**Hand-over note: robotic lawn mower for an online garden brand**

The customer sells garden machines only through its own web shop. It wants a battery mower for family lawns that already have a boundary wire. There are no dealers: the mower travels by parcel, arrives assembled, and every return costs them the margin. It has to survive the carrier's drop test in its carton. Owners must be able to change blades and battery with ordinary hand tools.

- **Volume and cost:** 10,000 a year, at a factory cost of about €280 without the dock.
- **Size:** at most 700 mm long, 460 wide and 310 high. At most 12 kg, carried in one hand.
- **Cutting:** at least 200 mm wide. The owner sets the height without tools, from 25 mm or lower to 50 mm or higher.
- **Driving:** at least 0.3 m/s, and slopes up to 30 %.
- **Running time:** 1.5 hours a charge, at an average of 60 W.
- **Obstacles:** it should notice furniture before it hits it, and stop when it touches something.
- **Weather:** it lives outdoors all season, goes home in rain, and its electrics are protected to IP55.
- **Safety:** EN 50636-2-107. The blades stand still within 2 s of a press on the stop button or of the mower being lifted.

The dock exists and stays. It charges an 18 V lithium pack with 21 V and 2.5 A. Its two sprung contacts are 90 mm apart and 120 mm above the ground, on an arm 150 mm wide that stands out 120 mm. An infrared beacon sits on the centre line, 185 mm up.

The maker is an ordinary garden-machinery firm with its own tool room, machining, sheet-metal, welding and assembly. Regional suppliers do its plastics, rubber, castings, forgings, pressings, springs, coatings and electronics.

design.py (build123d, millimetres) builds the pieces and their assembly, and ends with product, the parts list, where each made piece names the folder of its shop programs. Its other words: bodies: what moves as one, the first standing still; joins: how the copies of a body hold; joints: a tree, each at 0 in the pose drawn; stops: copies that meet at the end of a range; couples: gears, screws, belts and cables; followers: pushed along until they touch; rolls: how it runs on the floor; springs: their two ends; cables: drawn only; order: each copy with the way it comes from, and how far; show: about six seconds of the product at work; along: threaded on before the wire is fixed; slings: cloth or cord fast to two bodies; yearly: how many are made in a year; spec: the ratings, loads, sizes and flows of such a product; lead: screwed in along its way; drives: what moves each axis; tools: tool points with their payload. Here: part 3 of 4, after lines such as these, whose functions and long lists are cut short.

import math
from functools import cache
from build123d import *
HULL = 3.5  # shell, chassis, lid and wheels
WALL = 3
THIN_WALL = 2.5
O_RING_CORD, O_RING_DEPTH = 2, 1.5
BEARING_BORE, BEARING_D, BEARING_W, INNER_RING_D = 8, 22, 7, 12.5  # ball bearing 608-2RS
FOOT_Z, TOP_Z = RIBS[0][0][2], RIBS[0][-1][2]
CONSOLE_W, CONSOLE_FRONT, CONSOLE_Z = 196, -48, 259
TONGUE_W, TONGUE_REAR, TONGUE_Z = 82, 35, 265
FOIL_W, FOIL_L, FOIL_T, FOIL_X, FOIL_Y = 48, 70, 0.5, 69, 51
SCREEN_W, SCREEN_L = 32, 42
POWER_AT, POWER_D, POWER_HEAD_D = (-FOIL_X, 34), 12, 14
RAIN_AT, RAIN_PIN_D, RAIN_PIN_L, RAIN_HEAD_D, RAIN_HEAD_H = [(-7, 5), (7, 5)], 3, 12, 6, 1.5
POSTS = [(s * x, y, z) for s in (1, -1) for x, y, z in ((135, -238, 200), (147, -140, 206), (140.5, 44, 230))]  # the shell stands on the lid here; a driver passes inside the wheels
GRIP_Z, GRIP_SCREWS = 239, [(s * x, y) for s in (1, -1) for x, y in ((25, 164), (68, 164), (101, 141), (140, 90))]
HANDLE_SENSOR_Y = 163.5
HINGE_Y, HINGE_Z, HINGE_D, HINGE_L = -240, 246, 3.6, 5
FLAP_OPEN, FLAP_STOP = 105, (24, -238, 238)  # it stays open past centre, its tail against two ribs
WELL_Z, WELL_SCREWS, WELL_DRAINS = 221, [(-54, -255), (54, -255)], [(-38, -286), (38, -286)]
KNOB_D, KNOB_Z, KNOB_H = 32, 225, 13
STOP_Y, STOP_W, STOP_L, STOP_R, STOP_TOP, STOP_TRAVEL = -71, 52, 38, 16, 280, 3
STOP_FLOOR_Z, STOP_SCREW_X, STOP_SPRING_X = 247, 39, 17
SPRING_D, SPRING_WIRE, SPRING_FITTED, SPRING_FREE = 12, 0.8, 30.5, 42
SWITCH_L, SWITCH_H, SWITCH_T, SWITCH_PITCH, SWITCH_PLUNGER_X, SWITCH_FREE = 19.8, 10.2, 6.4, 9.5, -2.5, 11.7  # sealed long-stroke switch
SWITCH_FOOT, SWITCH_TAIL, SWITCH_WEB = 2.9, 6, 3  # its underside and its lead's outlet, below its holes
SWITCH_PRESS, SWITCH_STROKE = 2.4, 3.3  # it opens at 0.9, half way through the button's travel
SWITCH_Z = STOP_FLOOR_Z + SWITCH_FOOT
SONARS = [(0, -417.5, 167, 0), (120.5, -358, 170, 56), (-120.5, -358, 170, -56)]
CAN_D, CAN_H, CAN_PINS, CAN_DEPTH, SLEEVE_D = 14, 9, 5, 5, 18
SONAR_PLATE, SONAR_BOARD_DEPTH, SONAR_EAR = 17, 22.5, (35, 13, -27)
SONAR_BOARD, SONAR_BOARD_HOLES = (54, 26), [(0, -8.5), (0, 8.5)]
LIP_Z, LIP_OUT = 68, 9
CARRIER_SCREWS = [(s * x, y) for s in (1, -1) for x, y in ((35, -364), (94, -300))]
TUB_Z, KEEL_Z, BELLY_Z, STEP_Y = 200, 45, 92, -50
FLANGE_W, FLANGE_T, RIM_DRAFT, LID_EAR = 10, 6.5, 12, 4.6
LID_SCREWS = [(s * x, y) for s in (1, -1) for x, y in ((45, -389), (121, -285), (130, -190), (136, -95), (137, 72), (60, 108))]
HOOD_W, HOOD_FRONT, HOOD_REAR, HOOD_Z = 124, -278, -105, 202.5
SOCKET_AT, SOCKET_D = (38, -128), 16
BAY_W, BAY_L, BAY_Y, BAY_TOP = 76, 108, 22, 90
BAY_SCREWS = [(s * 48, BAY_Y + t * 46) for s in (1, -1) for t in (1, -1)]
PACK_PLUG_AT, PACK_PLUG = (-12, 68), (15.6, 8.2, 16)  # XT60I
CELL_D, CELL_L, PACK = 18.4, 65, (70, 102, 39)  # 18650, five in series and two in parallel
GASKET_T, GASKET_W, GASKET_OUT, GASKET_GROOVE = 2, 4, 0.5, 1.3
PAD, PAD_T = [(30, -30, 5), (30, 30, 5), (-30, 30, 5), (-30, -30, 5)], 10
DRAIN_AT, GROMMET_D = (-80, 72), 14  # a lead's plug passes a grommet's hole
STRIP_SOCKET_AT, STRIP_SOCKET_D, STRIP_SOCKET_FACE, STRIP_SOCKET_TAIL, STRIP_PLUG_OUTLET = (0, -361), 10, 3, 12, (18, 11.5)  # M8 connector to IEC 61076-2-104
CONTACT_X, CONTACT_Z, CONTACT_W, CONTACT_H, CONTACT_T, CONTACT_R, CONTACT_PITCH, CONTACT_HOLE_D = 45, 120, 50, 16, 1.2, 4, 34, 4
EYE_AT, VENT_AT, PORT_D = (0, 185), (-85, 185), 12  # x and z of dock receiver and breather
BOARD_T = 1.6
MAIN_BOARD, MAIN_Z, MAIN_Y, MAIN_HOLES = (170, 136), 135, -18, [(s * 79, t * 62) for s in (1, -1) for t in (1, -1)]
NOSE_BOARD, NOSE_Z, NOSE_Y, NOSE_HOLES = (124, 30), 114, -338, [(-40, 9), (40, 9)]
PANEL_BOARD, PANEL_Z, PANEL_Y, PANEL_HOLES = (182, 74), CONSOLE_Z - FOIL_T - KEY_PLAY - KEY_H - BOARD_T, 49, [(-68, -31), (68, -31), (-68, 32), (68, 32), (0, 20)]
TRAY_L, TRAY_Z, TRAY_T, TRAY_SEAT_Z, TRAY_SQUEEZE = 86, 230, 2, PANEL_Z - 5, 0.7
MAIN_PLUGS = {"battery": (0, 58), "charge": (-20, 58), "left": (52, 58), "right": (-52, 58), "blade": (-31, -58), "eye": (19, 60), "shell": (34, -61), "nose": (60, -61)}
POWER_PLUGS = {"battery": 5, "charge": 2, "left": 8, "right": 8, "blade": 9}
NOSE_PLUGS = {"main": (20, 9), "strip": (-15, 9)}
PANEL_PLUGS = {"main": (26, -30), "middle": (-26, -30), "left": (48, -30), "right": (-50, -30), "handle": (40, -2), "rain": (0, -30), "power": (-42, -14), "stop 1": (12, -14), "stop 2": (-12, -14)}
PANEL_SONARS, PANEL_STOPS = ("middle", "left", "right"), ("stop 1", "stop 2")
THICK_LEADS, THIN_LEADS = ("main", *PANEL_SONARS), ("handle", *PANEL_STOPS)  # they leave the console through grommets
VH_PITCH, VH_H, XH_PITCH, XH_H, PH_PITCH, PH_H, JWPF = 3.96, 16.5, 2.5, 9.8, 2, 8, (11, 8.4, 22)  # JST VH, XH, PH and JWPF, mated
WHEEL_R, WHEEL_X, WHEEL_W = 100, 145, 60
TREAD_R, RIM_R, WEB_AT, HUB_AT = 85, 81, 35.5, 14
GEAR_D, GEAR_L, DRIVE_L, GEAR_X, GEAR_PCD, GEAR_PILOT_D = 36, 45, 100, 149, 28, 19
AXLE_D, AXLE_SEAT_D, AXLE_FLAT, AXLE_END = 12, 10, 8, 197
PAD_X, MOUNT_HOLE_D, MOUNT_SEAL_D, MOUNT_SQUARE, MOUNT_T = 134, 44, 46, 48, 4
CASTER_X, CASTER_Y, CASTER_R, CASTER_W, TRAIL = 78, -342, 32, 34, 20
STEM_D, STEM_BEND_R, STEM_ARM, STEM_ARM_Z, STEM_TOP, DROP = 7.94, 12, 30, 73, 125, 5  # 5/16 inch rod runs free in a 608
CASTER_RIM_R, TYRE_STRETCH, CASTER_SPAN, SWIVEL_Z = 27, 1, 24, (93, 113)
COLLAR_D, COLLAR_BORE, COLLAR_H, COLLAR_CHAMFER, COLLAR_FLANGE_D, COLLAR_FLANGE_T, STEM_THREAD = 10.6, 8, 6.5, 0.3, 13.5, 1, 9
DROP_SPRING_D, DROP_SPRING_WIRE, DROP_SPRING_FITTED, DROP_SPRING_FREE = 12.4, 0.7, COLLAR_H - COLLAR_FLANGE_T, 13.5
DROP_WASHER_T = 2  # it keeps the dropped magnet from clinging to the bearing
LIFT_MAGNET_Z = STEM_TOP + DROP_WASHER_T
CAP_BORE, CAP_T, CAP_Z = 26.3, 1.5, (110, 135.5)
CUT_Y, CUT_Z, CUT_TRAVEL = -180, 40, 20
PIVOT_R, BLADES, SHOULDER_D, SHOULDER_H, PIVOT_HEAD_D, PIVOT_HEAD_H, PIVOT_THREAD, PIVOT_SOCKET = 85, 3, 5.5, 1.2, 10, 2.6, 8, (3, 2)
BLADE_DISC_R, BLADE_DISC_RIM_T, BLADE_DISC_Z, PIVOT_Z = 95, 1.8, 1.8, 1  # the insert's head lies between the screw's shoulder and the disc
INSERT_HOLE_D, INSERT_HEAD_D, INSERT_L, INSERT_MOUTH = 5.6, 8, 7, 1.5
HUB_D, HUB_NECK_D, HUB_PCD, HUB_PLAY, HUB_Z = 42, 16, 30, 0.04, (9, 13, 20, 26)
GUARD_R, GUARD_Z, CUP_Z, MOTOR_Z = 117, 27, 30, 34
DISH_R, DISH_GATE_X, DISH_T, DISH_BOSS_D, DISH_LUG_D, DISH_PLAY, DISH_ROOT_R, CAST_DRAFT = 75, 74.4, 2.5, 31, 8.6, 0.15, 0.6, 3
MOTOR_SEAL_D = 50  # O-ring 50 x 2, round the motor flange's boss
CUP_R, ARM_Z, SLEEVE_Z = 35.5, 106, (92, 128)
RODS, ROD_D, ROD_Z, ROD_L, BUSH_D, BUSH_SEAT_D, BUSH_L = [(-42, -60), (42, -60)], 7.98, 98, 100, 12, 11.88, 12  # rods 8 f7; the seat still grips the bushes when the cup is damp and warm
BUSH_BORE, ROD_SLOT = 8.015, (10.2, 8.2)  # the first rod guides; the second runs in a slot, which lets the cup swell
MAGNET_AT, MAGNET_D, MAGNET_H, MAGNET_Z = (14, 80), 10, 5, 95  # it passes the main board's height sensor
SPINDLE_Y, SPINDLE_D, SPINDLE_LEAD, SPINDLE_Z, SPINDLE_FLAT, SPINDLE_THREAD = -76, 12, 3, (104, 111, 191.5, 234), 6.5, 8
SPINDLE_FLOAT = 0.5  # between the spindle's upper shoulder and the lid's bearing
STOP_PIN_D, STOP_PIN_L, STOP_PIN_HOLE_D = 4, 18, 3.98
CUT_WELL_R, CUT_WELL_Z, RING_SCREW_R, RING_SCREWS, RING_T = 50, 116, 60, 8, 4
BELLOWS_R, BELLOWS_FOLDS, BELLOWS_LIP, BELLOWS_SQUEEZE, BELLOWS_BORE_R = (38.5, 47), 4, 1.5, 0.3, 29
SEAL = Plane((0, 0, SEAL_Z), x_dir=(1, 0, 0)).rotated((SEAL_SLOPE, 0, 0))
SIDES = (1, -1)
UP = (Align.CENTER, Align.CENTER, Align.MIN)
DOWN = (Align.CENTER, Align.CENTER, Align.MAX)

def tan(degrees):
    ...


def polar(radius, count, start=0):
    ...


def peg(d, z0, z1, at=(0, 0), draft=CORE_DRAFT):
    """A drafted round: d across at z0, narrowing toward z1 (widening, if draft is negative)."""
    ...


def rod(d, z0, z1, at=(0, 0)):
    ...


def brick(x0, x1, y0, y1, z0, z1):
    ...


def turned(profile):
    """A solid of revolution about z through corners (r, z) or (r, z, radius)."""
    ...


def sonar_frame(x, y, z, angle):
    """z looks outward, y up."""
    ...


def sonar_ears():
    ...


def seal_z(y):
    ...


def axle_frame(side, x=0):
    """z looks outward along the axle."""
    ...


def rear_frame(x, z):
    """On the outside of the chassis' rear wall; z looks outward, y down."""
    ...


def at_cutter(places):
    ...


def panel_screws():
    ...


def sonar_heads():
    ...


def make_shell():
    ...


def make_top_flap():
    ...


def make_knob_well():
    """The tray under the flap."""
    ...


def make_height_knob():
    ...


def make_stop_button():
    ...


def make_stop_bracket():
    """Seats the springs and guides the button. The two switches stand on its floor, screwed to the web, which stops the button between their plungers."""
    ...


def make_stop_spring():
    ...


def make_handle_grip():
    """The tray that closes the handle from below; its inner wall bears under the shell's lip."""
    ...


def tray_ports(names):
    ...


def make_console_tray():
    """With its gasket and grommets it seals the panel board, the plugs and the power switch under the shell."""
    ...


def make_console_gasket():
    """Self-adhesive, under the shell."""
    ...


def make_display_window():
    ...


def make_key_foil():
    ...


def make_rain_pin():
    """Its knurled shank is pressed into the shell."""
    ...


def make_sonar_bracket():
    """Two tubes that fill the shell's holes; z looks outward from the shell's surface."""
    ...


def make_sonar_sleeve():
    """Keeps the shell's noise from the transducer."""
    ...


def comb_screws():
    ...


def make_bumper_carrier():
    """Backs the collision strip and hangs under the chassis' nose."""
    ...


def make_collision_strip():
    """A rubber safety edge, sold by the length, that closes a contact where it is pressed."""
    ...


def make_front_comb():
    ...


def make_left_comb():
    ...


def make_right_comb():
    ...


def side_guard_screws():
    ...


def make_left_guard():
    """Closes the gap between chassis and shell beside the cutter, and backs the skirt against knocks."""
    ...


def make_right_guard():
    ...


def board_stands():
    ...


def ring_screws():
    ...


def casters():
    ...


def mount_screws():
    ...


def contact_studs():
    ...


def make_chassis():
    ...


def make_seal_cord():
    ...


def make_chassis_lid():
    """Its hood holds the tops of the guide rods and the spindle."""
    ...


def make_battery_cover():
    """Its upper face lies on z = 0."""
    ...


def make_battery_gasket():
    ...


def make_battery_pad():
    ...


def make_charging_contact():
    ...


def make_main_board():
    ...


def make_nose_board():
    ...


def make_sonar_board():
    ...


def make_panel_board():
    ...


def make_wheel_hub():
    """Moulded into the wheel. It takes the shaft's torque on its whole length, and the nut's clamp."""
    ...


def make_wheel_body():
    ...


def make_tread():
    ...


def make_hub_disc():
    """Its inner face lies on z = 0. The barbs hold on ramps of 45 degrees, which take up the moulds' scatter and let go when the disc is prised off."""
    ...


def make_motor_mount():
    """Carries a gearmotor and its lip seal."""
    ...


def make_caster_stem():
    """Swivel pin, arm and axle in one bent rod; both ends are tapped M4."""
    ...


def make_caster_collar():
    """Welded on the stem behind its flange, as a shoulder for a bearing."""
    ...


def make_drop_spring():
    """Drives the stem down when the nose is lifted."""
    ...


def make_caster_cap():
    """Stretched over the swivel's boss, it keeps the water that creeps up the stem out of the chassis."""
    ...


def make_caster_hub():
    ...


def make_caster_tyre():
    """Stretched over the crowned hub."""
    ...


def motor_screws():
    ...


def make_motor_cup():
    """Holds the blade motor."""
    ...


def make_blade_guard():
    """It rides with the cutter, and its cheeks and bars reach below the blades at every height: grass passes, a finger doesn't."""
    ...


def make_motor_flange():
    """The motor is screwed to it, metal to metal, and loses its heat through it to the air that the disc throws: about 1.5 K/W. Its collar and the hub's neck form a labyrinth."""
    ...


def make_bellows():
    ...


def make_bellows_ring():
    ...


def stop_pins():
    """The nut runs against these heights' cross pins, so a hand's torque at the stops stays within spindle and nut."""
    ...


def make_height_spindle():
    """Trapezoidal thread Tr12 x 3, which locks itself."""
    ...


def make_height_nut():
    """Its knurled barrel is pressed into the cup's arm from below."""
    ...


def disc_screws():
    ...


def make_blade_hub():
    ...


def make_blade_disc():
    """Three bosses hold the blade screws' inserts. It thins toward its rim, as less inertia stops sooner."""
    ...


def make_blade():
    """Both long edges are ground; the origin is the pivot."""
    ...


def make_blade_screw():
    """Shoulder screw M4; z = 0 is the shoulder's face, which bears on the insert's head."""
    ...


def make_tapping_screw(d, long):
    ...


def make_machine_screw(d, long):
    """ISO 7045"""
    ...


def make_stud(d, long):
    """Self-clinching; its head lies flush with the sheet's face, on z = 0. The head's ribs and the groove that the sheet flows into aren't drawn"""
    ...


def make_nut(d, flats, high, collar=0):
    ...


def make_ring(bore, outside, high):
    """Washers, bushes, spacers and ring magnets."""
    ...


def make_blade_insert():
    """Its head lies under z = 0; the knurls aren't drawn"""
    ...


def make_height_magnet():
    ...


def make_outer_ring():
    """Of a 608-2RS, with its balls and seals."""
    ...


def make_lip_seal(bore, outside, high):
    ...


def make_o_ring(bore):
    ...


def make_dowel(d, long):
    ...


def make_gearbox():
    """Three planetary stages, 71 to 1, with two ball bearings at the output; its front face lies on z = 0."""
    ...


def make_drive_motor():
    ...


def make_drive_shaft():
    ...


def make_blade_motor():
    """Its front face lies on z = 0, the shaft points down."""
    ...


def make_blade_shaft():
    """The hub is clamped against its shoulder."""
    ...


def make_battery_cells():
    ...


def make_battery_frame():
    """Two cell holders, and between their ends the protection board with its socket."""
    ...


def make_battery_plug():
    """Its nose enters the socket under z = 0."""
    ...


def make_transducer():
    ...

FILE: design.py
def make_switch_case():
    """Stands with its plunger up; the origin is midway between its two holes."""
    with BuildPart() as case:
        add(brick(-SWITCH_L / 2, SWITCH_L / 2, -SWITCH_T / 2, SWITCH_T / 2, -SWITCH_FOOT, SWITCH_H - SWITCH_FOOT))
        add(brick(-4, 4, -2.2, 2.2, -SWITCH_TAIL, -SWITCH_FOOT))  # the lead is potted in
        add([Plane.XZ * rod(2.35, -4, 4, (s * SWITCH_PITCH / 2, 0)) for s in SIDES] + [rod(2.1, 5.9 - SWITCH_STROKE, 8, (SWITCH_PLUNGER_X, 0))], mode=Mode.SUBTRACT)
    return case.part


def make_switch_plunger():
    with BuildPart() as plunger:
        add(rod(2, 6.1, SWITCH_FREE, (SWITCH_PLUNGER_X, 0)))
        fillet(plunger.edges().group_by(Axis.Z)[-1], 0.4)
    return plunger.part


def make_panel_part(d, head_d, head_h, long):
    """Breather, dock receiver, power switch and sealed connector: a threaded body under a head that bears on z = 0. The seal under the head isn't drawn"""
    with BuildPart() as part:
        Cylinder(head_d / 2, head_h, align=UP)
        fillet(part.edges().group_by(Axis.Z)[-1], min(head_h / 2, 3))
        Cylinder(d / 2, long, align=DOWN)
    return part.part


def make_strip_socket():
    """Its flange bears on z = 0. The insert and the seal under the flange aren't drawn"""
    with BuildPart() as socket:
        Cylinder(6.5, STRIP_SOCKET_FACE, align=UP)
        Cylinder(STRIP_SOCKET_D / 2, STRIP_SOCKET_TAIL, align=DOWN)
        with Locations((0, 0, STRIP_SOCKET_FACE)):
            Hole(4, 7)
    return socket.part


def make_strip_plug():
    """Angled, and moulded on the collision strip's lead; its coupling screw enters the socket under z = 0."""
    reach, high = STRIP_PLUG_OUTLET
    with BuildPart() as plug:
        Cylinder(5, high + 5, align=UP)
        fillet(plug.edges().group_by(Axis.Z)[-1], 2)
        Cylinder(4, 6, align=DOWN)
        add(Plane.XZ * peg(8, 0, -reach, (0, high), 3))
    return plug.part


def make_grommet(bore, wall):
    """For a wall that lies on z = 0; with a slit for a bore it is the drain's duckbill valve, whose lips aren't drawn"""
    hole = GROMMET_D / 2
    with BuildPart() as grommet:
        add(turned([(bore / 2, -1.5), (hole + 2.5, -1.5), (hole + 2.5, 0), (hole + 0.7, 0), (hole + 0.7, wall), (hole + 0.9, wall), (hole - 0.5, wall + 2), (bore / 2, wall + 2)]))
    return grommet.part


def make_ring_terminal():
    with BuildPart() as terminal:
        add([make_ring(4.3, 8, 0.8), brick(-1.5, 1.5, -7, -3, 0, 0.8), Plane.XZ * rod(3.6, 6, 13, (0, 1.8))])
    return terminal.part


def make_plug(ways, pitch, high):
    """A keyed, latching plug in its header."""
    long, deep = (ways - 1) * pitch + (4.9 if pitch == XH_PITCH else 3.9), 2.2 * pitch
    with BuildPart() as plug:
        Box(long, deep, 0.7 * high, align=UP)
        Box(long - 1.4, deep - 1.4, high, align=UP)
        with Locations((0, deep / 2, 0.4 * high)):
            Box(long / 2, 1.2, 0.5 * high, align=UP)
        with Locations((0, 0, high)), GridLocations(pitch, 0, ways, 1):
            Box(0.6 * pitch, 0.7 * pitch, 1, align=DOWN, mode=Mode.SUBTRACT)
    return plug.part


def make_sealed_plug():
    """A plug with wire seals, latched in its sealed header."""
    long, deep, high = JWPF
    with BuildPart() as plug:
        Box(long, deep, 0.7 * high, align=UP)
        Box(long - 1, deep - 3, high, align=UP)
        fillet(plug.edges().filter_by(Axis.Z), 1.5)
    return plug.part


def make_display():
    with BuildPart() as display:
        Box(SCREEN_W + 4, SCREEN_L + 6, 6, align=UP)
        with Locations((0, 0, 6)):
            Box(SCREEN_W - 2, SCREEN_L - 2, 2.5, align=UP)
    return display.part


def make_handle_sensor():
    with BuildPart() as sensor:
        Box(40, 8, 4, align=UP)
        fillet(sensor.edges().filter_by(Axis.Z), 1)
    return sensor.part


FLIP = Rot(180, 0, 0)
CUTTER = Pos(0, CUT_Y, CUT_Z)
SPINDLE = Pos(0, CUT_Y + SPINDLE_Y)
MAIN, NOSE, PANEL = Pos(0, MAIN_Y, MAIN_Z), Pos(0, NOSE_Y, NOSE_Z), Pos(0, PANEL_Y, PANEL_Z)
SONAR_FRAMES = [sonar_frame(*sonar) for sonar in SONARS]
SONAR_BOARDS = [frame * Pos(0, 0, -SONAR_BOARD_DEPTH) * FLIP for frame in SONAR_FRAMES]
STEMS = [Pos(*at) for at in casters()]
ROLLERS = [stem * Pos(0, TRAIL, CASTER_R) * Rot(0, 90, 0) for stem in STEMS]
SWITCHES = [Pos(0, STOP_Y + s * (SWITCH_WEB + SWITCH_T) / 2, SWITCH_Z) for s in SIDES]
STRIP_SOCKET = Pos(*STRIP_SOCKET_AT, BELLY_Z) * FLIP
BLADE_FRAMES = [CUTTER * Rot(0, 0, 360 * k / BLADES) * Pos(PIVOT_R, 0) for k in range(BLADES)]
O_RING_AT = O_RING_DEPTH - O_RING_CORD / 2
RING_Z = CUT_WELL_Z + BELLOWS_LIP - BELLOWS_SQUEEZE


def on_main(name):
    return MAIN * Pos(*MAIN_PLUGS[name], BOARD_T)


def on_nose(name):
    return NOSE * Pos(*NOSE_PLUGS[name], BOARD_T)


def on_panel(name):
    return PANEL * Pos(*PANEL_PLUGS[name]) * FLIP


if __name__ == "__main__":
    screw_13, screw_16, small_screw, long_screw = make_tapping_screw(3.9, 13), make_tapping_screw(3.9, 16), make_tapping_screw(2.9, 9.5), make_tapping_screw(2.9, 13)
    m3x8, m4x10, m4x16 = make_machine_screw(3, 8), make_machine_screw(4, 10), make_machine_screw(4, 16)
    tread, wheel_body, hub_disc, mount, gearbox = make_tread(), make_wheel_body(), make_hub_disc(), make_motor_mount(), make_gearbox()
    sonar_bracket, caster_hub, outer_ring, inner_ring = make_sonar_bracket(), make_caster_hub(), make_outer_ring(), make_ring(BEARING_BORE, INNER_RING_D, BEARING_W)
    signal_plug, end_washer = make_plug(4, XH_PITCH, XH_H), make_ring(4.3, 12, 1)
    bearings = [SPINDLE * Pos(0, 0, z) for z in (SPINDLE_Z[0], SPINDLE_Z[2] + SPINDLE_FLOAT)] + [stem * Pos(0, 0, z) for stem in STEMS for z in SWIVEL_Z]
    bearings += [roller * Pos(0, 0, z) for roller in ROLLERS for z in (-CASTER_SPAN / 2, CASTER_SPAN / 2 - BEARING_W)]
    power_plug = lambda name: on_main(name) * make_plug(POWER_PLUGS[name], VH_PITCH, VH_H)
    heads = sonar_heads()
    contacts = [rear_frame(*at) for at in contact_studs()]
    inside = Pos(0, 0, -HULL) * Rot(0, 180, 0)
    pack = Pos(0, BAY_Y, KEEL_Z)
    assembly = Compound(children=[
        make_chassis(),  # Chassis-1
        make_chassis_lid(),  # Chassis lid-1
        SEAL * make_seal_cord(),  # Seal cord-1
        *[Pos(x, y, seal_z(y) + LID_EAR) * screw_16 for x, y in LID_SCREWS],  # Lid screw
        Pos(*SOCKET_AT, HOOD_Z) * make_panel_part(SOCKET_D, 21, 16, 16),  # Shell connector-1
        Pos(*SOCKET_AT, HOOD_Z - HULL) * FLIP * make_nut(SOCKET_D, 19, 3),  # Connector nut-1
        rear_frame(*VENT_AT) * make_panel_part(PORT_D, 17, 7, 10),  # Breather-1
        rear_frame(*EYE_AT) * make_panel_part(PORT_D, 16, 5, 14),  # Dock receiver-1
        Pos(*POWER_AT, CONSOLE_Z - FOIL_T) * make_panel_part(POWER_D, POWER_HEAD_D, 3.5, 19),  # Power switch-1
        *[place * make_nut(PORT_D, 14, 2) for place in (rear_frame(*VENT_AT) * inside, rear_frame(*EYE_AT) * inside, Pos(*POWER_AT, CONSOLE_Z - HULL) * FLIP)],  # Panel nut
        Pos(*DRAIN_AT, KEEL_Z + HULL) * FLIP * make_grommet(1, HULL),  # Drain valve-1
        STRIP_SOCKET * make_strip_socket(),  # Strip socket-1
        Pos(*STRIP_SOCKET_AT, BELLY_Z + HULL) * make_nut(STRIP_SOCKET_D, 12, 2.5),  # Socket nut-1
        STRIP_SOCKET * Pos(0, 0, STRIP_SOCKET_FACE) * make_strip_plug(),  # Strip plug-1
        *[place * Pos(0, 0, -O_RING_AT) * make_o_ring(CONTACT_HOLE_D) for place in contacts],  # Contact seal
        *[rear_frame(s * CONTACT_X, CONTACT_Z) * make_charging_contact() for s in SIDES],  # Charging contact
        *[place * Pos(0, 0, CONTACT_T) * FLIP * make_stud(4, 12) for place in contacts[::3]],  # Contact stud
        *[place * Pos(0, 0, CONTACT_T) * FLIP * make_stud(4, 15) for place in contacts[1:3]],  # Terminal stud
        *[place * inside * make_nut(4, 7, 3.2) for place in contacts[1:3]],  # Terminal nut
        *[place * inside * Pos(0, 0, 3.2) * make_ring_terminal() for place in contacts[1:3]],  # Ring terminal
        *[place * inside * Pos(0, 0, 4 * (k in (1, 2))) * make_nut(4, 7, 3.2, 1.8) for k, place in enumerate(contacts)],  # Contact nut
        pack * make_battery_cells(),  # Battery cells-1
        pack * make_battery_frame(),  # Battery frame-1
        Pos(*PACK_PLUG_AT, KEEL_Z + PACK[2]) * make_battery_plug(),  # Battery plug-1
        Pos(0, BAY_Y, BAY_TOP - PAD_T) * make_battery_pad(),  # Battery pad-1
        Pos(0, 0, KEEL_Z - GASKET_GROOVE) * make_battery_gasket(),  # Battery gasket-1
        Pos(0, 0, KEEL_Z) * make_battery_cover(),  # Battery cover-1
        *[Pos(*at, KEEL_Z - HULL) * FLIP * screw_13 for at in BAY_SCREWS],  # Cover screw
        MAIN * make_main_board(),  # Main board-1
        NOSE * make_nose_board(),  # Nose board-1
        PANEL * make_panel_board(),  # Panel board-1
        *[place * make_sonar_board() for place in SONAR_BOARDS],  # Sonar board
        *[Pos(x, y, z + BOARD_T) * small_screw for x, y, z in board_stands()],  # Board screw
        make_console_tray(),  # Console tray-1
        Pos(0, 0, CONSOLE_Z - HULL - GASKET_T) * make_console_gasket(),  # Console gasket-1
        *[Pos(*at, TRAY_Z) * make_grommet(3.6, TRAY_T) for at in tray_ports(THICK_LEADS)],  # Loom grommet
        *[Pos(*at, TRAY_Z) * make_grommet(1.8, TRAY_T) for at in tray_ports(THIN_LEADS)],  # Grommet
        *[Pos(*at, TRAY_SEAT_Z) * FLIP * long_screw for at in panel_screws()],  # Panel screw

        *[place * Pos(*at, BOARD_T) * small_screw for place in SONAR_BOARDS for at in SONAR_BOARD_HOLES],  # Sonar board screw
        power_plug("battery"),  # Power plug-1
        power_plug("charge"),  # Charge plug-1
        *[power_plug(name) for name in ("left", "right")],  # Motor plug
        power_plug("blade"),  # Blade plug-1
        *[place * make_plug(8, XH_PITCH, XH_H) for place in (on_main("shell"), on_panel("main"))],  # Loom plug
        *[place * make_plug(7, XH_PITCH, XH_H) for place in (on_main("nose"), on_nose("main"))],  # Nose plug
        *[place * signal_plug for place in (on_main("eye"), on_nose("strip"), *map(on_panel, PANEL_SONARS))],  # Sensor plug
        on_panel("handle") * make_plug(3, XH_PITCH, XH_H),  # Handle plug-1
        on_panel("rain") * make_plug(3, PH_PITCH, PH_H),  # Rain plug-1
        on_panel("power") * make_plug(2, PH_PITCH, PH_H),  # Switch plug-1
        *[on_panel(name) * make_plug(2, XH_PITCH, XH_H) for name in PANEL_STOPS],  # Stop plug
        *[place * Pos(0, 0, BOARD_T) * make_sealed_plug() for place in SONAR_BOARDS],  # Sonar plug
        Pos(FOIL_X, FOIL_Y, PANEL_Z + BOARD_T) * make_display(),  # Display-1
        make_shell(),  # Shell-1
        *[Pos(x, y, z - HULL) * FLIP * screw_16 for x, y, z in POSTS],  # Shell screw
        make_top_flap(),  # Top flap-1
        make_knob_well(),  # Knob well-1
        *[Pos(*at, WELL_Z + THIN_WALL) * small_screw for at in WELL_SCREWS],  # Well screw
        Pos(0, STOP_Y) * make_stop_button(),  # Stop button-1
        Pos(0, STOP_Y) * make_stop_bracket(),  # Stop bracket-1
        *[Pos(s * STOP_SPRING_X, STOP_Y, STOP_FLOOR_Z) * make_stop_spring() for s in SIDES],  # Stop spring
        *[Pos(s * STOP_SCREW_X, STOP_Y, STOP_FLOOR_Z - THIN_WALL) * FLIP * small_screw for s in SIDES],  # Stop screw
        *[place * make_switch_case() for place in SWITCHES],  # Stop switch
        *[place * make_switch_plunger() for place in SWITCHES],  # Switch plunger
        *[SWITCHES[1] * Pos(s * SWITCH_PITCH / 2, -SWITCH_T / 2) * Rot(90, 0, 0) * make_machine_screw(2, 20) for s in SIDES],  # Switch screw
        *[SWITCHES[0] * Pos(s * SWITCH_PITCH / 2, SWITCH_T / 2) * Rot(-90, 0, 0) * make_nut(2, 4, 1.6) for s in SIDES],  # Switch nut
        Pos(FOIL_X, 0, CONSOLE_Z - FOIL_T) * make_display_window(),  # Display window-1
        Pos(-FOIL_X, 0, CONSOLE_Z - FOIL_T) * make_key_foil(),  # Key foil-1
        *[Pos(*at, TONGUE_Z) * make_rain_pin() for at in RAIN_AT],  # Rain pin
        make_handle_grip(),  # Handle grip-1
        Pos(0, HANDLE_SENSOR_Y, GRIP_Z) * make_handle_sensor(),  # Handle sensor-1
        *[Pos(*at, GRIP_Z - HULL) * FLIP * long_screw for at in GRIP_SCREWS],  # Grip screw
        *[frame * sonar_bracket for frame in SONAR_FRAMES],  # Sonar bracket
        *[head * Pos(0, 0, -SONAR_PLATE) * make_sonar_sleeve() for head in heads],  # Sonar sleeve
        *[head * Pos(0, 0, -CAN_DEPTH) * make_transducer() for head in heads],  # Transducer
        *[Pos(ear) * Pos(0, 0, -THIN_WALL) * FLIP * small_screw for ear in sonar_ears()],  # Sonar screw
        make_bumper_carrier(),  # Bumper carrier-1
        *[Pos(*at, BELLY_Z - WALL) * FLIP * screw_13 for at in CARRIER_SCREWS],  # Carrier screw
        make_left_guard(),  # Left guard-1
        make_right_guard(),  # Right guard-1
        *[Pos(*at, BELLY_Z - HULL) * FLIP * screw_13 for at in side_guard_screws()],  # Guard screw
        make_collision_strip(),  # Collision strip-1
        make_front_comb(),  # Front comb-1
        make_left_comb(),  # Left comb-1
        make_right_comb(),  # Right comb-1
        *[Pos(*at, LIP_Z - WALL) * FLIP * long_screw for at in comb_screws()],  # Comb screw
        *[axle_frame(s, PAD_X) * mount for s in SIDES],  # Motor mount
        *[axle_frame(s, PAD_X + O_RING_AT) * make_o_ring(MOUNT_SEAL_D) for s in SIDES],  # Mount seal
        *[axle_frame(s, PAD_X + MOUNT_T) * Pos(*at) * screw_13 for s in SIDES for at in mount_screws()],  # Mount screw
        *[axle_frame(s, GEAR_X) * gearbox for s in SIDES],  # Drive gearbox
        *[axle_frame(s, GEAR_X) * make_drive_motor() for s in SIDES],  # Drive motor
        *[axle_frame(s, GEAR_X) * make_drive_shaft() for s in SIDES],  # Drive shaft
        *[axle_frame(s, GEAR_X + WALL) * Pos(*at) * m3x8 for s in SIDES for at in polar(GEAR_PCD / 2, 4)],  # Gearbox screw
        *[axle_frame(s, GEAR_X + 2) * make_lip_seal(AXLE_D, GEAR_PILOT_D, 5) for s in SIDES],  # Axle seal
        *[axle_frame(s, WHEEL_X + HUB_AT - 2) * make_ring(10.5, 20, 2) for s in SIDES],  # Thrust washer
        *[axle_frame(s, WHEEL_X) * make_wheel_hub() for s in SIDES],  # Wheel hub
        *[axle_frame(s, WHEEL_X) * wheel_body for s in SIDES],  # Wheel body
        *[axle_frame(s, WHEEL_X) * tread for s in SIDES],  # Tread
        *[axle_frame(s, WHEEL_X + WEB_AT + HULL) * make_ring(8.4, 24, 2) for s in SIDES],  # Wheel washer
        *[axle_frame(s, WHEEL_X + WEB_AT + HULL + 2) * make_nut(8, 13, 6.8, 2.4) for s in SIDES],  # Wheel nut
        *[axle_frame(s, WHEEL_X + WHEEL_W) * hub_disc for s in SIDES],  # Hub disc
        *[place * outer_ring for place in bearings],  # Outer ring
        *[place * inner_ring for place in bearings],  # Inner ring
        *[stem * Pos(0, 0, SWIVEL_Z[0] + BEARING_W) * make_ring(8.2, 12, SWIVEL_Z[1] - SWIVEL_Z[0] - BEARING_W) for stem in STEMS],  # Swivel spacer
        *[roller * Pos(0, 0, BEARING_W - CASTER_SPAN / 2) * make_ring(8.2, 12, CASTER_SPAN - 2 * BEARING_W) for roller in ROLLERS],  # Axle spacer
        *[stem * make_caster_stem() for stem in STEMS],  # Caster stem
        *[place * make_caster_collar() for stem, roller in zip(STEMS, ROLLERS) for place in (stem * Pos(0, 0, SWIVEL_Z[0] - COLLAR_H), roller * Pos(0, 0, CASTER_SPAN / 2 + COLLAR_H) * FLIP)],  # Caster collar
        *[stem * Pos(0, 0, SWIVEL_Z[0] - DROP_SPRING_FITTED) * make_drop_spring() for stem in STEMS],  # Drop spring
        *[roller * caster_hub for roller in ROLLERS],  # Caster hub
        *[roller * make_caster_tyre() for roller in ROLLERS],  # Caster tyre
        *[roller * Pos(0, 0, -CASTER_SPAN / 2) * FLIP * end_washer for roller in ROLLERS],  # Axle washer
        *[roller * Pos(0, 0, -CASTER_SPAN / 2 - 1) * FLIP * make_machine_screw(4, 8) for roller in ROLLERS],  # Axle screw
        *[stem * Pos(0, 0, STEM_TOP) * make_ring(4.3, 12, DROP_WASHER_T) for stem in STEMS],  # Drop washer
        *[stem * Pos(0, 0, LIFT_MAGNET_Z) * make_ring(4.2, 12, 3) for stem in STEMS],  # Lift magnet
        *[stem * Pos(0, 0, LIFT_MAGNET_Z + 3) * make_ring(4.3, 9, 0.8) for stem in STEMS],  # Magnet washer
        *[stem * Pos(0, 0, LIFT_MAGNET_Z + 3.8) * make_machine_screw(4, 12) for stem in STEMS],  # Magnet screw
        *[stem * Pos(0, 0, CAP_Z[0]) * make_caster_cap() for stem in STEMS],  # Caster cap
        *[Pos(*at, ROD_Z) * make_dowel(ROD_D, ROD_L) for at in at_cutter(RODS)],  # Guide rod
        CUTTER * make_motor_cup(),  # Motor cup-1
        *[CUTTER * Pos(*RODS[0], z) * make_ring(BUSH_BORE, BUSH_D, BUSH_L) for z in (SLEEVE_Z[0], SLEEVE_Z[1] - BUSH_L)],  # Guide bush
        CUTTER * Pos(*MAGNET_AT, MAGNET_Z) * make_height_magnet(),  # Height magnet-1
        SPINDLE * Pos(0, 0, CUT_Z + ARM_Z) * make_height_nut(),  # Height nut-1
        SPINDLE * make_height_spindle(),  # Height spindle-1
        *[SPINDLE * Pos(-STOP_PIN_L / 2, 0, z) * Rot(0, 90, 0) * make_dowel(STOP_PIN_D, STOP_PIN_L) for z in stop_pins()],  # Stop pin
        SPINDLE * Pos(0, 0, HOOD_Z) * make_lip_seal(BEARING_BORE - 0.4, 16, 5),  # Spindle seal-1
        SPINDLE * Pos(0, 0, KNOB_Z) * make_height_knob(),  # Height knob-1
        SPINDLE * Pos(0, 0, KNOB_Z + KNOB_H - 2) * m3x8,  # Knob screw-1
        CUTTER * make_bellows(),  # Bellows-1
        Pos(0, CUT_Y, RING_Z) * make_bellows_ring(),  # Bellows ring-1
        *[Pos(*at, RING_Z + RING_T) * long_screw for at in at_cutter(ring_screws())],  # Ring screw
        CUTTER * Pos(0, 0, MOTOR_Z - O_RING_AT) * make_o_ring(MOTOR_SEAL_D),  # Motor seal-1
        CUTTER * Pos(0, 0, MOTOR_Z) * make_blade_motor(),  # Blade motor-1
        CUTTER * Pos(0, 0, MOTOR_Z) * make_blade_shaft(),  # Blade motor shaft-1
        CUTTER * make_blade_guard(),  # Blade guard-1
        CUTTER * make_motor_flange(),  # Motor flange-1
        *[CUTTER * Pos(*at, GUARD_Z - DISH_T) * FLIP * m4x16 for at in motor_screws()],  # Blade motor screw
        CUTTER * make_blade_hub(),  # Blade hub-1
        CUTTER * Pos(0, 0, HUB_Z[0]) * FLIP * end_washer,  # Hub washer-1
        CUTTER * Pos(0, 0, HUB_Z[0] - 1) * FLIP * m4x10,  # Hub screw-1
        CUTTER * make_blade_disc(),  # Blade disc-1
        *[CUTTER * Pos(*at, HUB_Z[1] - WALL) * FLIP * m4x10 for at in disc_screws()],  # Disc screw
        *[frame * make_blade() for frame in BLADE_FRAMES],  # Blade
        *[frame * Pos(0, 0, PIVOT_Z) * make_blade_screw() for frame in BLADE_FRAMES],  # Blade screw
        *[frame * Pos(0, 0, BLADE_DISC_Z) * make_blade_insert() for frame in BLADE_FRAMES],  # Blade insert
    ])


def copies(name, *numbers):
    return [f"{name}-{k}" for k in numbers]


def first(name, count):
    return copies(name, *range(1, count + 1))


def made(name, material, finish, **more):
    return {name: {"folder": name.lower().replace(" ", "_"), "material": material, "finish": finish, **more}}


def bought(sold_as, finish, *names, **more):
    return {name: {"bought": sold_as, "finish": finish, **more} for name in names}


def thread(male, d, pitch, start, end):
    return {"male": male, "d": d, "pitch": pitch, "from": list(start), "to": list(end)}


def put(names, way, travel):
    return {"put": [names] if isinstance(names, str) else names, "from": list(way), "travel": travel}


def group(name, base, *steps):
    return {"group": name, "steps": [{"put": [base] if isinstance(base, str) else base}, *steps]}


def bearing(number, way, travel):
    return put([f"Outer ring-{number}", f"Inner ring-{number}"], way, travel)


def hinge(name, on, at, axis, **more):
    return {"name": name, "type": "hinge", "on": on, "moves": name, "at": list(at), "axis": list(axis), **more}


def slide(name, on, at, axis, travel, **more):
    return {**hinge(name, on, at, axis, **more), "type": "slide", "range": list(travel)}


def lead(d, colour, *corners, moving=0):
    """A cable through corners, with bends of 3.2 diameters' radius; the first corners may ride on the cutter's carriage."""
    points = [Vector(c) for c in corners]
    ways = [(b - a).normalized() for a, b in zip(points, points[1:])]
    stations = [(0, points[0], ways[0])]
    for k in range(1, len(points) - 1):
        reach = 3.2 * d * tan(ways[k - 1].get_angle(ways[k]) / 2)
        stations += [(k, points[k] - ways[k - 1] * reach, ways[k - 1]), (k, points[k] + ways[k] * reach, ways[k])]
    stations.append((len(points), points[-1], ways[-1]))
    return {"d": d, "finish": colour + " plastic", "through": [["carriage" if k < moving else "frame", [round(v, 1) for v in p], [round(v, 3) for v in way]] for k, p, way in stations]}


def plugged(place, high, rise, beside=0):
    """The two last corners of a lead that comes straight into a plug."""
    return [(place * Pos(beside, 0, high + z)).position for z in (rise, 0)]


ABOVE, BELOW, BEHIND, AHEAD = (0, 0, 1), (0, 0, -1), (0, 1, 0), (0, -1, 0)
REAR = tuple(rear_frame(0, 0).z_axis.direction)
FRONT = tuple(-v for v in REAR)
NAMED_SIDES = ((1, "left", 1), (2, "right", -1))
GREY, DARK, BLACK, STAINLESS = "#69717a plastic", "#363a3e plastic", "black plastic", "stainless steel"
GEARMOTOR = "brushless planetary gear motor 36 mm, 71:1, 18 V, 1.2 A, 34 rpm, 2.5 N m, with Hall sensors"
BLADE_MOTOR = "brushless motor 57 mm, 18 V, 56 W, 4.5 A, 9 A peak, 3520 rpm, with Hall sensors, thermistor and sealed front bearing"
BATTERY = "lithium-ion battery pack 5S2P 18650, 18 V, 5 Ah, 20 A, with protection board, fuse, thermistor and XT60I socket"
LOCKED = " with locking patch"
MICROSWITCH = "sealed long-stroke microswitch 20 x 10 x 6.4, IP67, 2 A, normally closed, 2.4 overtravel, with potted lead"
MAIN_HEADERS = ["Power plug-1", "Charge plug-1", *first("Motor plug", 2), "Blade plug-1", "Loom plug-1", "Nose plug-1", "Sensor plug-1"]
NOSE_HEADERS = ["Nose plug-2", "Sensor plug-2"]
PANEL_HEADERS = ["Loom plug-2", *copies("Sensor plug", 3, 4, 5), "Handle plug-1", "Rain plug-1", "Switch plug-1", *first("Stop plug", 2)]
GROMMETS = first("Loom grommet", len(THICK_LEADS)) + first("Grommet", len(THIN_LEADS))


def drive_steps(k, name, side):
    out, inward, screws = (side, 0, 0), (-side, 0, 0), range(4 * k - 3, 4 * k + 1)
    return [
        group(f"{name} drive", f"Motor mount-{k}", put([f"Drive gearbox-{k}", f"Drive motor-{k}", f"Drive shaft-{k}"], inward, 75), put(copies("Gearbox screw", *screws), out, 50),
              put(f"Axle seal-{k}", out, 50), put(f"Mount seal-{k}", inward, 90)),
        put(f"@{name} drive", out, 100), put(copies("Mount screw", *screws), out, 20)]


def caster_steps(k, name, side):
    left, right = (1, 0, 0), (-1, 0, 0)
    return [
        group(f"{name} roller", f"Caster hub-{k}", put(f"Caster tyre-{k}", left, 36), bearing(2 * k + 5, right, 15), put(f"Axle spacer-{k}", left, 25), bearing(2 * k + 6, left, 15)),
        group(f"{name} caster", f"Caster stem-{k}", put(f"Caster collar-{2 * k - 1}", ABOVE, 40), put(f"Caster collar-{2 * k}", right, 32), put(f"@{name} roller", right, 40),
              put(f"Axle washer-{k}", right, 10), put(f"Axle screw-{k}", right, 15), put(f"Drop spring-{k}", ABOVE, 45)),
        put(f"@{name} caster", BELOW, 60), *[put(f"{piece}-{k}", ABOVE, 30) for piece in ("Drop washer", "Lift magnet", "Magnet washer", "Magnet screw", "Caster cap")]]


def sonar_steps(k, frame):
    out = frame.z_axis.direction
    return [
        group(f"sonar board {k}", f"Sonar board-{k}", put(f"Sonar plug-{k}", -out, 12)),
        group(f"sonar {k}", f"Sonar bracket-{k}", put(copies("Sonar sleeve", 2 * k - 1, 2 * k), out, 20), put(copies("Transducer", 2 * k - 1, 2 * k), out, 25),
              put(f"@sonar board {k}", -out, 15), put(copies("Sonar board screw", 2 * k - 1, 2 * k), -out, 30)),
        {"put": [f"@sonar {k}"], "path": [list(-out * 40), [0, 0, -150]]}, put(copies("Sonar screw", 2 * k - 1, 2 * k), BELOW, 20)]


def wheel_steps(k, name, side):
    out = (side, 0, 0)
    return [
        put(f"Thrust washer-{k}", out, 45), group(f"{name} wheel", f"Wheel hub-{k}", put(f"Wheel body-{k}", out, 45), {"put": [f"Tread-{k}"], "in_place": "poured"}),  # each is injected over the last
        put(f"@{name} wheel", out, 70),
        put(f"Wheel washer-{k}", out, 25), put(f"Wheel nut-{k}", out, 25), put(f"Hub disc-{k}", out, 35)]


product = {
    "name": "Robotic lawn mower",
    "yearly": 10000,
    "pieces": {
        **made("Shell", "ASA", GREY), **made("Top flap", "ASA", GREY), **made("Knob well", "ASA", BLACK), **made("Height knob", "PA6-GF30", "#f2661c plastic"),
        **made("Stop button", "ASA", "#e23a34 plastic"), **made("Stop bracket", "acetal (POM)", BLACK), **made("Stop spring", "stainless steel 304", STAINLESS),
        **made("Handle grip", "ASA", DARK), **made("Display window", "PC", "clear"), **made("Key foil", "PET", DARK, flexible=True), **made("Rain pin", "stainless steel 304", STAINLESS),
        **made("Sonar bracket", "ASA", GREY), **made("Sonar sleeve", "rubber EPDM", "black rubber"),
        **made("Bumper carrier", "ASA", DARK), **made("Front comb", "PP-GF30", BLACK), **made("Left comb", "PP-GF30", BLACK), **made("Right comb", "PP-GF30", BLACK),
        **made("Left guard", "PP-GF30", BLACK), **made("Right guard", "PP-GF30", BLACK), **made("Console tray", "ASA", BLACK),
        **made("Chassis", "PP-GF30", BLACK), **made("Chassis lid", "PP-GF30", BLACK), **made("Battery cover", "PP-GF30", BLACK),
        **made("Battery gasket", "foam", "grey foam"), **made("Battery pad", "foam", "grey foam"), **made("Console gasket", "foam", "grey foam"),  # closed-cell EPDM sponge
        **made("Charging contact", "phosphor bronze", "nickel"),
        **made("Motor mount", "PA6-GF30", BLACK), **made("Wheel hub", "sintered stainless steel", STAINLESS), **made("Wheel body", "PP-GF30", BLACK), **made("Tread", "TPE", "#f2661c plastic"), **made("Hub disc", "ASA", DARK),
        **made("Caster stem", "stainless steel 304", STAINLESS), **made("Caster collar", "stainless steel 304", STAINLESS), **made("Caster cap", "rubber EPDM", "black rubber"), **made("Caster hub", "PA6-GF30", BLACK), **made("Caster tyre", "rubber EPDM", "black rubber"),
        **made("Motor cup", "PA6-GF30", BLACK), **made("Blade guard", "PP-GF30", BLACK), **made("Bellows", "rubber EPDM", "black rubber"), **made("Bellows ring", "PA6-GF30", BLACK),
        **made("Drop spring", "stainless steel 304", STAINLESS), **made("Motor flange", "aluminium A380", "aluminium"), **made("Height spindle", "stainless steel 303", STAINLESS),
        **made("Height nut", "brass C360", "brass"),
        **made("Blade hub", "aluminium 6061-T6", "aluminium"), **made("Blade disc", "PA6-GF30", BLACK), **made("Blade", "stainless steel 420", STAINLESS), **made("Blade screw", "stainless steel 304", STAINLESS),
        **made("Main board", "FR4", "green"), **made("Nose board", "FR4", "green"), **made("Panel board", "FR4", "green"), **made("Sonar board", "FR4", "green"),
        **bought(GEARMOTOR, "steel", "Drive gearbox", material="steel", grams=270, threads=[thread(False, 3, 0.5, (*at, 0), (*at, -7)) for at in polar(GEAR_PCD / 2, 4)]),
        **bought(GEARMOTOR, "black paint", "Drive motor", material="steel and copper", grams=205),
        **bought(GEARMOTOR, STAINLESS, "Drive shaft", material="stainless steel 420", grams=45, threads=[thread(True, 8, 1.25, (0, 0, WHEEL_X + WEB_AT + HULL - GEAR_X), (0, 0, AXLE_END - GEAR_X))]),
        **bought(BLADE_MOTOR, "aluminium", "Blade motor", material="aluminium, steel and copper", grams=540, threads=[thread(False, 4, 0.7, (*at, 0), (*at, 9)) for at in motor_screws()]),
        **bought(BLADE_MOTOR, STAINLESS, "Blade motor shaft", material="stainless steel 420", grams=50, threads=[thread(False, 4, 0.7, (0, 0, HUB_Z[0] + 0.5 - MOTOR_Z), (0, 0, HUB_Z[0] + 11.5 - MOTOR_Z))]),
        **bought(BATTERY, "blue plastic", "Battery cells", material="lithium-ion cells", grams=470), **bought(BATTERY, BLACK, "Battery frame", material="PC-ABS V0", grams=110),
        **bought("XT60I plug with signal pin, 30 A", "yellow plastic", "Battery plug", material="PA6", grams=3.5),
        **bought("waterproof ultrasonic transducer 14 mm, 40 kHz", "#555b62 paint", "Transducer", material="aluminium", grams=4),
        **bought("contact safety edge 18 x 12, self-adhesive, 8k2 end resistor", "#3a3e43 rubber", "Collision strip", material="rubber EPDM", grams=85),
        **bought(MICROSWITCH, BLACK, "Stop switch", material="PBT", grams=1.6), **bought(MICROSWITCH, "red plastic", "Switch plunger", material="PBT", grams=0.02),
        **bought("TFT display module 1.8 inch, 3.3 V, SPI", "black glass", "Display", material="glass", grams=12),
        **bought("potted capacitive touch sensor module 5 V, 40 x 8 x 4", BLACK, "Handle sensor", material="PC", grams=3),
        **bought("latching push switch M12, IP67, 36 V 2 A", BLACK, "Power switch", material="PA6", grams=8, threads=[thread(True, POWER_D, 1, (0, 0, 0), (0, 0, -12))]),
        **bought("infrared receiver M12 with lens, IP67, 5 V, 38 kHz", "#401018 plastic", "Dock receiver", material="PC", grams=6, threads=[thread(True, PORT_D, 1, (0, 0, 0), (0, 0, -14))]),
        **bought("membrane vent M12, IP67", "grey plastic", "Breather", material="PA6", grams=3, threads=[thread(True, PORT_D, 1, (0, 0, 0), (0, 0, -10))]),
        **bought("keyed circular connector M16, 8 ways, IP67, socket with plug", BLACK, "Shell connector", material="PA6", grams=20, threads=[thread(True, SOCKET_D, 1, (0, 0, 0), (0, 0, -12))]),
        **bought("sealed panel socket M8 A, 3 pins, IP67, front mount", "nickel", "Strip socket", material="brass", grams=6,
                 threads=[thread(True, STRIP_SOCKET_D, 0.75, (0, 0, 0), (0, 0, -STRIP_SOCKET_TAIL)), thread(False, 8, 1, (0, 0, STRIP_SOCKET_FACE), (0, 0, STRIP_SOCKET_FACE - 7))]),
        **bought("moulded angled cable plug M8 A, 3 pins, IP67", BLACK, "Strip plug", material="TPU", grams=6, threads=[thread(True, 8, 1, (0, 0, 0), (0, 0, -6))]),
        **bought("thin panel nut M10x0.75, hexagon 12", "nickel", "Socket nut", material="brass", threads=[thread(False, STRIP_SOCKET_D, 0.75, (0, 0, 0), (0, 0, 2.5))]),
        **bought("thin panel nut M12x1, hexagon 14", "nickel", "Panel nut", material="brass", threads=[thread(False, PORT_D, 1, (0, 0, 0), (0, 0, 2))]),
        **bought("thin panel nut M16x1, hexagon 19", "nickel", "Connector nut", material="brass", threads=[thread(False, SOCKET_D, 1, (0, 0, 0), (0, 0, 3))]),
        **bought("JST VH header with latching plug, 5 ways, 10 A a pin", "white plastic", "Power plug", material="PA6", grams=3.2),
        **bought("JST VH header with latching plug, 2 ways, 10 A", "white plastic", "Charge plug", material="PA6", grams=1.5),
        **bought("JST VH header with latching plug, 9 ways, 10 A", "white plastic", "Blade plug", material="PA6", grams=5.6),
        **bought("JST VH header with latching plug, 8 ways, 10 A", "white plastic", "Motor plug", material="PA6", grams=5),
        **bought("JST XH header with keyed plug, 8 ways, 3 A", "white plastic", "Loom plug", material="PA6", grams=1.5),
        **bought("JST XH header with keyed plug, 7 ways, 3 A", "white plastic", "Nose plug", material="PA6", grams=1.3),
        **bought("JST XH header with keyed plug, 4 ways, 3 A", "white plastic", "Sensor plug", material="PA6", grams=0.8),
        **bought("JST XH header with keyed plug, 3 ways, 3 A", "white plastic", "Handle plug", material="PA6", grams=0.6),
        **bought("JST XH header with keyed plug, 2 ways, 3 A", "white plastic", "Stop plug", material="PA6", grams=0.5),
        **bought("JST PH header with keyed plug, 3 ways, 2 A", "white plastic", "Rain plug", material="PA6", grams=0.4),
        **bought("JST PH header with keyed plug, 2 ways, 2 A", "white plastic", "Switch plug", material="PA6", grams=0.3),
        **bought("JST JWPF sealed header with latching plug, 4 ways, IPX7, 3 A", "white plastic", "Sonar plug", material="PBT", grams=1.8),
        **bought("crimp ring terminal M4", "tin", "Ring terminal", material="copper"),
        **bought("foam rubber seal cord 5 mm", "white foam", "Seal cord", material="foam"), **bought("ORING 46x2", "black rubber", "Mount seal", material="rubber NBR"),
        **bought("rotary shaft seal 12 x 19 x 5", "black rubber", "Axle seal", material="rubber NBR"), **bought("rotary shaft seal 8 x 16 x 5", "black rubber", "Spindle seal", material="rubber NBR"),
        **bought("ORING 50x2", "black rubber", "Motor seal", material="rubber NBR"), **bought("ORING 4x2", "black rubber", "Contact seal", material="rubber NBR"),
        **bought("duckbill drain valve for a hole of 14", "black rubber", "Drain valve", material="rubber EPDM"),
        **bought("sealing grommet for a hole of 14 and a lead of 4", "black rubber", "Loom grommet", material="rubber EPDM"), **bought("sealing grommet for a hole of 14 and a lead of 2", "black rubber", "Grommet", material="rubber EPDM"),
        **bought("sealed ball bearing 608-2RS, 8 x 22 x 7", STAINLESS, "Outer ring", "Inner ring", material="stainless steel 420"), **bought("ground shaft 8 f7 x 100", STAINLESS, "Guide rod", material="stainless steel 420"), **bought("ISO2338 4x18", STAINLESS, "Stop pin"),
        **bought("sintered bronze bush 8 x 12 x 12", "bronze", "Guide bush", material="sintered bronze"),
        **bought("spacer sleeve 8.2 x 12 x 13", "aluminium", "Swivel spacer", material="aluminium"), **bought("spacer sleeve 8.2 x 12 x 10", "aluminium", "Axle spacer", material="aluminium"),
        **bought("ring magnet NdFeB 12 x 4.2 x 3", "nickel", "Lift magnet", material="NdFeB", grams=2.2), **bought("MAGNET 10x5", "nickel", "Height magnet", material="NdFeB"),
        **bought("headed press-in insert M4 for a hole of 5.6, 7 long, head 8 x 0.8", "brass", "Blade insert", material="brass", threads=[thread(False, 4, 0.7, (0, 0, PIVOT_Z - BLADE_DISC_Z + INSERT_MOUTH), (0, 0, INSERT_L))]),
        **bought("large washer ISO7093 M4, 12 x 1", STAINLESS, "Axle washer", "Hub washer", material="stainless steel 304"), **bought("spacer washer 4.3 x 12 x 2", STAINLESS, "Drop washer", material="stainless steel 304"),
        **bought("ISO7089 M10", STAINLESS, "Thrust washer"), **bought("large washer ISO7093 M8, 24 x 2", STAINLESS, "Wheel washer", material="stainless steel 304"), **bought("NYLON M4", "white plastic", "Magnet washer"),
        **bought("ISO7040 M8", STAINLESS, "Wheel nut"), **bought("ISO10511 M4", STAINLESS, "Contact nut"), **bought("ISO4032 M4", STAINLESS, "Terminal nut"), **bought("ISO4032 M2", STAINLESS, "Switch nut"),
        **bought("TAPPING 3.9x16", STAINLESS, "Lid screw", "Shell screw"), **bought("TAPPING 3.9x13", STAINLESS, "Cover screw", "Carrier screw", "Guard screw", "Mount screw"), **bought("TAPPING 2.9x13", STAINLESS, "Comb screw", "Grip screw", "Ring screw"),
        **bought("TAPPING 2.9x9.5", STAINLESS, "Board screw", "Sonar board screw", "Sonar screw", "Well screw", "Stop screw"),
        **bought("STUD M4x12", STAINLESS, "Contact stud"), **bought("STUD M4x15", STAINLESS, "Terminal stud"),
        **bought("ISO7045 M3x8 with locking patch and O-ring under the head", STAINLESS, "Gearbox screw"),  # the O-ring isn't drawn
        **bought("TAPPING 2.9x13 with O-ring under the head", STAINLESS, "Panel screw"),  # the O-ring isn't drawn
        **bought("ISO7045 M2x20" + LOCKED, STAINLESS, "Switch screw"), **bought("ISO7045 M3x8" + LOCKED, STAINLESS, "Knob screw"), **bought("ISO7045 M4x8" + LOCKED, STAINLESS, "Axle screw"),
        **bought("ISO7045 M4x10" + LOCKED, STAINLESS, "Hub screw", "Disc screw"), **bought("ISO7045 M4x12" + LOCKED, STAINLESS, "Magnet screw"), **bought("ISO7045 M4x16" + LOCKED, STAINLESS, "Blade motor screw")},
    "bodies": {
        "frame": ["Chassis-1"],
        **{f"{name} wheel": [f"{piece}-{k}" for piece in ("Drive shaft", "Thrust washer", "Wheel hub", "Wheel body", "Tread", "Wheel washer", "Wheel nut", "Hub disc")] for k, name, _ in NAMED_SIDES},
        "carriage": ["Motor cup-1", "Height nut-1", "Motor seal-1", "Blade motor-1", "Blade guard-1", "Motor flange-1", "Height magnet-1", *first("Guide bush", 2), *first("Blade motor screw", 4)],
        "knob": ["Height spindle-1", "Height knob-1", "Knob screw-1", *first("Inner ring", 2), *first("Stop pin", 2)],
        "disc": ["Blade motor shaft-1", "Blade hub-1", "Hub washer-1", "Hub screw-1", "Blade disc-1", *first("Disc screw", 3), *(copy for piece in ("Blade screw", "Blade insert") for copy in first(piece, BLADES))],
        **{f"blade {k + 1}": [f"Blade-{k + 1}"] for k in range(BLADES)},
        **{f"{name} swivel": [f"Swivel spacer-{k}", *copies("Inner ring", 2 * k + 1, 2 * k + 2)] for k, name, _ in NAMED_SIDES},
        **{f"{name} stem": [*(f"{piece}-{k}" for piece in ("Caster stem", "Axle spacer", "Axle washer", "Axle screw", "Drop washer", "Lift magnet", "Magnet washer", "Magnet screw")),
                            *copies("Caster collar", 2 * k - 1, 2 * k), *copies("Inner ring", 2 * k + 5, 2 * k + 6)] for k, name, _ in NAMED_SIDES},
        **{f"{name} roller": [f"Caster hub-{k}", f"Caster tyre-{k}", *copies("Outer ring", 2 * k + 5, 2 * k + 6)] for k, name, _ in NAMED_SIDES},
        "flap": ["Top flap-1"], "stop": ["Stop button-1"], "plunger 1": ["Switch plunger-1"], "plunger 2": ["Switch plunger-2"]},
    "joins": [
        *[[copy, "Chassis-1", "press"] for copy in (*copies("Outer ring", 1, 3, 4, 5, 6), *first("Guide rod", 2), "Drain valve-1")],  # the valve also snaps behind the floor
        *[[copy, "Console tray-1", "press"] for copy in GROMMETS],  # they also snap behind its floor
        *[[copy, "Chassis lid-1", "press"] for copy in ("Outer ring-2", "Spindle seal-1")],
        *[[copy, "Height spindle-1", "press"] for copy in ("Inner ring-1", *first("Stop pin", 2))],
        *[[copy, "Motor cup-1", "press"] for copy in (*first("Guide bush", 2), "Height nut-1")],
        *[[copy, "Blade disc-1", "press"] for copy in first("Blade insert", BLADES)],
        *[join for k in (1, 2) for join in (
            [f"Axle seal-{k}", f"Motor mount-{k}", "press"], [f"Wheel body-{k}", f"Wheel hub-{k}", "overmould"], [f"Tread-{k}", f"Wheel body-{k}", "overmould"],
            [f"Hub disc-{k}", f"Wheel body-{k}", "snap"], [f"Rain pin-{k}", "Shell-1", "press"],
            *[[f"{stud}-{k}", f"Charging contact-{k}", "press"] for stud in ("Contact stud", "Terminal stud")],
            *[[copy, f"Caster stem-{k}", "weld"] for copy in copies("Caster collar", 2 * k - 1, 2 * k)],  # TIG
            [f"Caster cap-{k}", "Chassis-1", "press"],
            *[[copy, f"Caster hub-{k}", "press"] for copy in (f"Caster tyre-{k}", *copies("Outer ring", 2 * k + 5, 2 * k + 6))])],
        *[join for k in range(1, 7) for join in (
            [f"Sonar sleeve-{k}", f"Sonar bracket-{(k + 1) // 2}", "press"], [f"Transducer-{k}", f"Sonar sleeve-{k}", "press"], [f"Transducer-{k}", f"Sonar board-{(k + 1) // 2}", "solder"])],
        # Each plug is drawn as one with its header; only the header is soldered, and the plug pulls out
        *[[f"Sonar plug-{k}", f"Sonar board-{k}", "solder"] for k in (1, 2, 3)],
        *[[copy, "Main board-1", "solder"] for copy in MAIN_HEADERS],
        *[[copy, "Nose board-1", "solder"] for copy in NOSE_HEADERS],
        *[[copy, "Panel board-1", "solder"] for copy in (*PANEL_HEADERS, "Display-1")],
        ["Display window-1", "Shell-1", "glue"], ["Key foil-1", "Shell-1", "glue"], ["Handle sensor-1", "Handle grip-1", "glue"],
        ["Collision strip-1", "Bumper carrier-1", "glue"], ["Battery pad-1", "Battery cells-1", "glue"], ["Console gasket-1", "Shell-1", "glue"], ["Height magnet-1", "Motor cup-1", "glue"],
        ["Battery plug-1", "Battery frame-1", "press"]],  # its contacts hold it by friction, and it pulls out by hand

    "joints": [
        *[hinge(f"{name} wheel", "frame", (side * WHEEL_X, 0, WHEEL_R), (1, 0, 0)) for _, name, side in NAMED_SIDES],
        hinge("knob", "frame", (0, CUT_Y + SPINDLE_Y, KNOB_Z), ABOVE, range=[s * -360 * CUT_TRAVEL / SPINDLE_LEAD for s in SIDES], holds_by=["Spindle seal-1", "Height spindle-1"]),
        slide("carriage", "frame", (*at_cutter(RODS)[0], CUT_Z + ARM_Z), ABOVE, (-CUT_TRAVEL, CUT_TRAVEL)),
        hinge("disc", "carriage", CUTTER.position, ABOVE),
        *[hinge(f"blade {k + 1}", "disc", frame.position, ABOVE) for k, frame in enumerate(BLADE_FRAMES)],
        *[joint for k, name, side in NAMED_SIDES for joint in (
            hinge(f"{name} swivel", "frame", (side * CASTER_X, CASTER_Y, SWIVEL_Z[0]), ABOVE),
            {**slide(f"{name} stem", f"{name} swivel", (side * CASTER_X, CASTER_Y, SWIVEL_Z[0]), BELOW, (0, DROP), lifted=True, holds_by="load"), "type": "turn-slide"},  # the mower's weight holds it up against its spring
            hinge(f"{name} roller", f"{name} stem", ROLLERS[k - 1].position, (1, 0, 0)))],
        hinge("flap", "frame", (0, HINGE_Y, HINGE_Z), (-1, 0, 0), range=[0, FLAP_OPEN], holds_by="hand"),
        slide("stop", "frame", (0, STOP_Y, TOP_Z), BELOW, (0, STOP_TRAVEL)),
        *[slide(f"plunger {k + 1}", "frame", (place * Pos(SWITCH_PLUNGER_X, 0, SWITCH_FREE)).position, BELOW, (0, SWITCH_STROKE)) for k, place in enumerate(SWITCHES)]],
    "stops": [
        {"joint": "carriage", "at": -CUT_TRAVEL, "between": ["Height nut-1", "Stop pin-1"]}, {"joint": "carriage", "at": CUT_TRAVEL, "between": ["Height nut-1", "Stop pin-2"]},
        {"joint": "flap", "at": 0, "between": ["Top flap-1", "Knob well-1"]}, {"joint": "flap", "at": FLAP_OPEN, "between": ["Top flap-1", "Knob well-1"]},
        {"joint": "stop", "at": 0, "between": ["Stop button-1", "Shell-1"]}, {"joint": "stop", "at": STOP_TRAVEL, "between": ["Stop button-1", "Stop bracket-1"]}],
    "couples": [{"follows": "carriage", "drive": "knob", "ratio": -SPINDLE_LEAD / 360, "between": ["Height nut-1", "Height spindle-1"]}],
    "followers": [{"joint": f"plunger {k}", "between": [f"Switch plunger-{k}", "Stop button-1"], "toward": -1} for k in (1, 2)],
    "springs": [
        *[{"copy": f"Stop spring-{k}", "from": ["frame", [side * STOP_SPRING_X, STOP_Y, STOP_FLOOR_Z]], "to": ["stop", [side * STOP_SPRING_X, STOP_Y, STOP_FLOOR_Z + SPRING_FITTED]]} for k, _, side in NAMED_SIDES],
        *[{"copy": f"Drop spring-{k}", "from": [f"{name} stem", [side * CASTER_X, CASTER_Y, SWIVEL_Z[0] - DROP_SPRING_FITTED]], "to": [f"{name} swivel", [side * CASTER_X, CASTER_Y, SWIVEL_Z[0]]]} for k, name, side in NAMED_SIDES]],
    "slings": [["Bellows-1", "frame", "carriage"]],  # a rubber bellows, clamped at both ends, that never comes taut
    "drives": [
        *[{"joint": f"{name} wheel", "by": [f"Drive gearbox-{k}", f"Drive shaft-{k}"], "rated": 2.5, "peak": 5, "speed": 205, "brake": False} for k, name, _ in NAMED_SIDES],
        {"joint": "disc", "by": ["Blade motor-1", "Blade motor shaft-1"], "rated": 0.15, "peak": 0.3, "speed": 16800, "brake": False}],
    "tools": [{"on": "Blade disc-1", "at": list(CUTTER.position), "payload_kg": 0}],
    "rolls": {"along": list(AHEAD), "wheels": [[f"{name} {joint}", f"{piece}-{k}"] for joint, piece in (("wheel", "Tread"), ("roller", "Caster tyre")) for k, name, _ in NAMED_SIDES]},
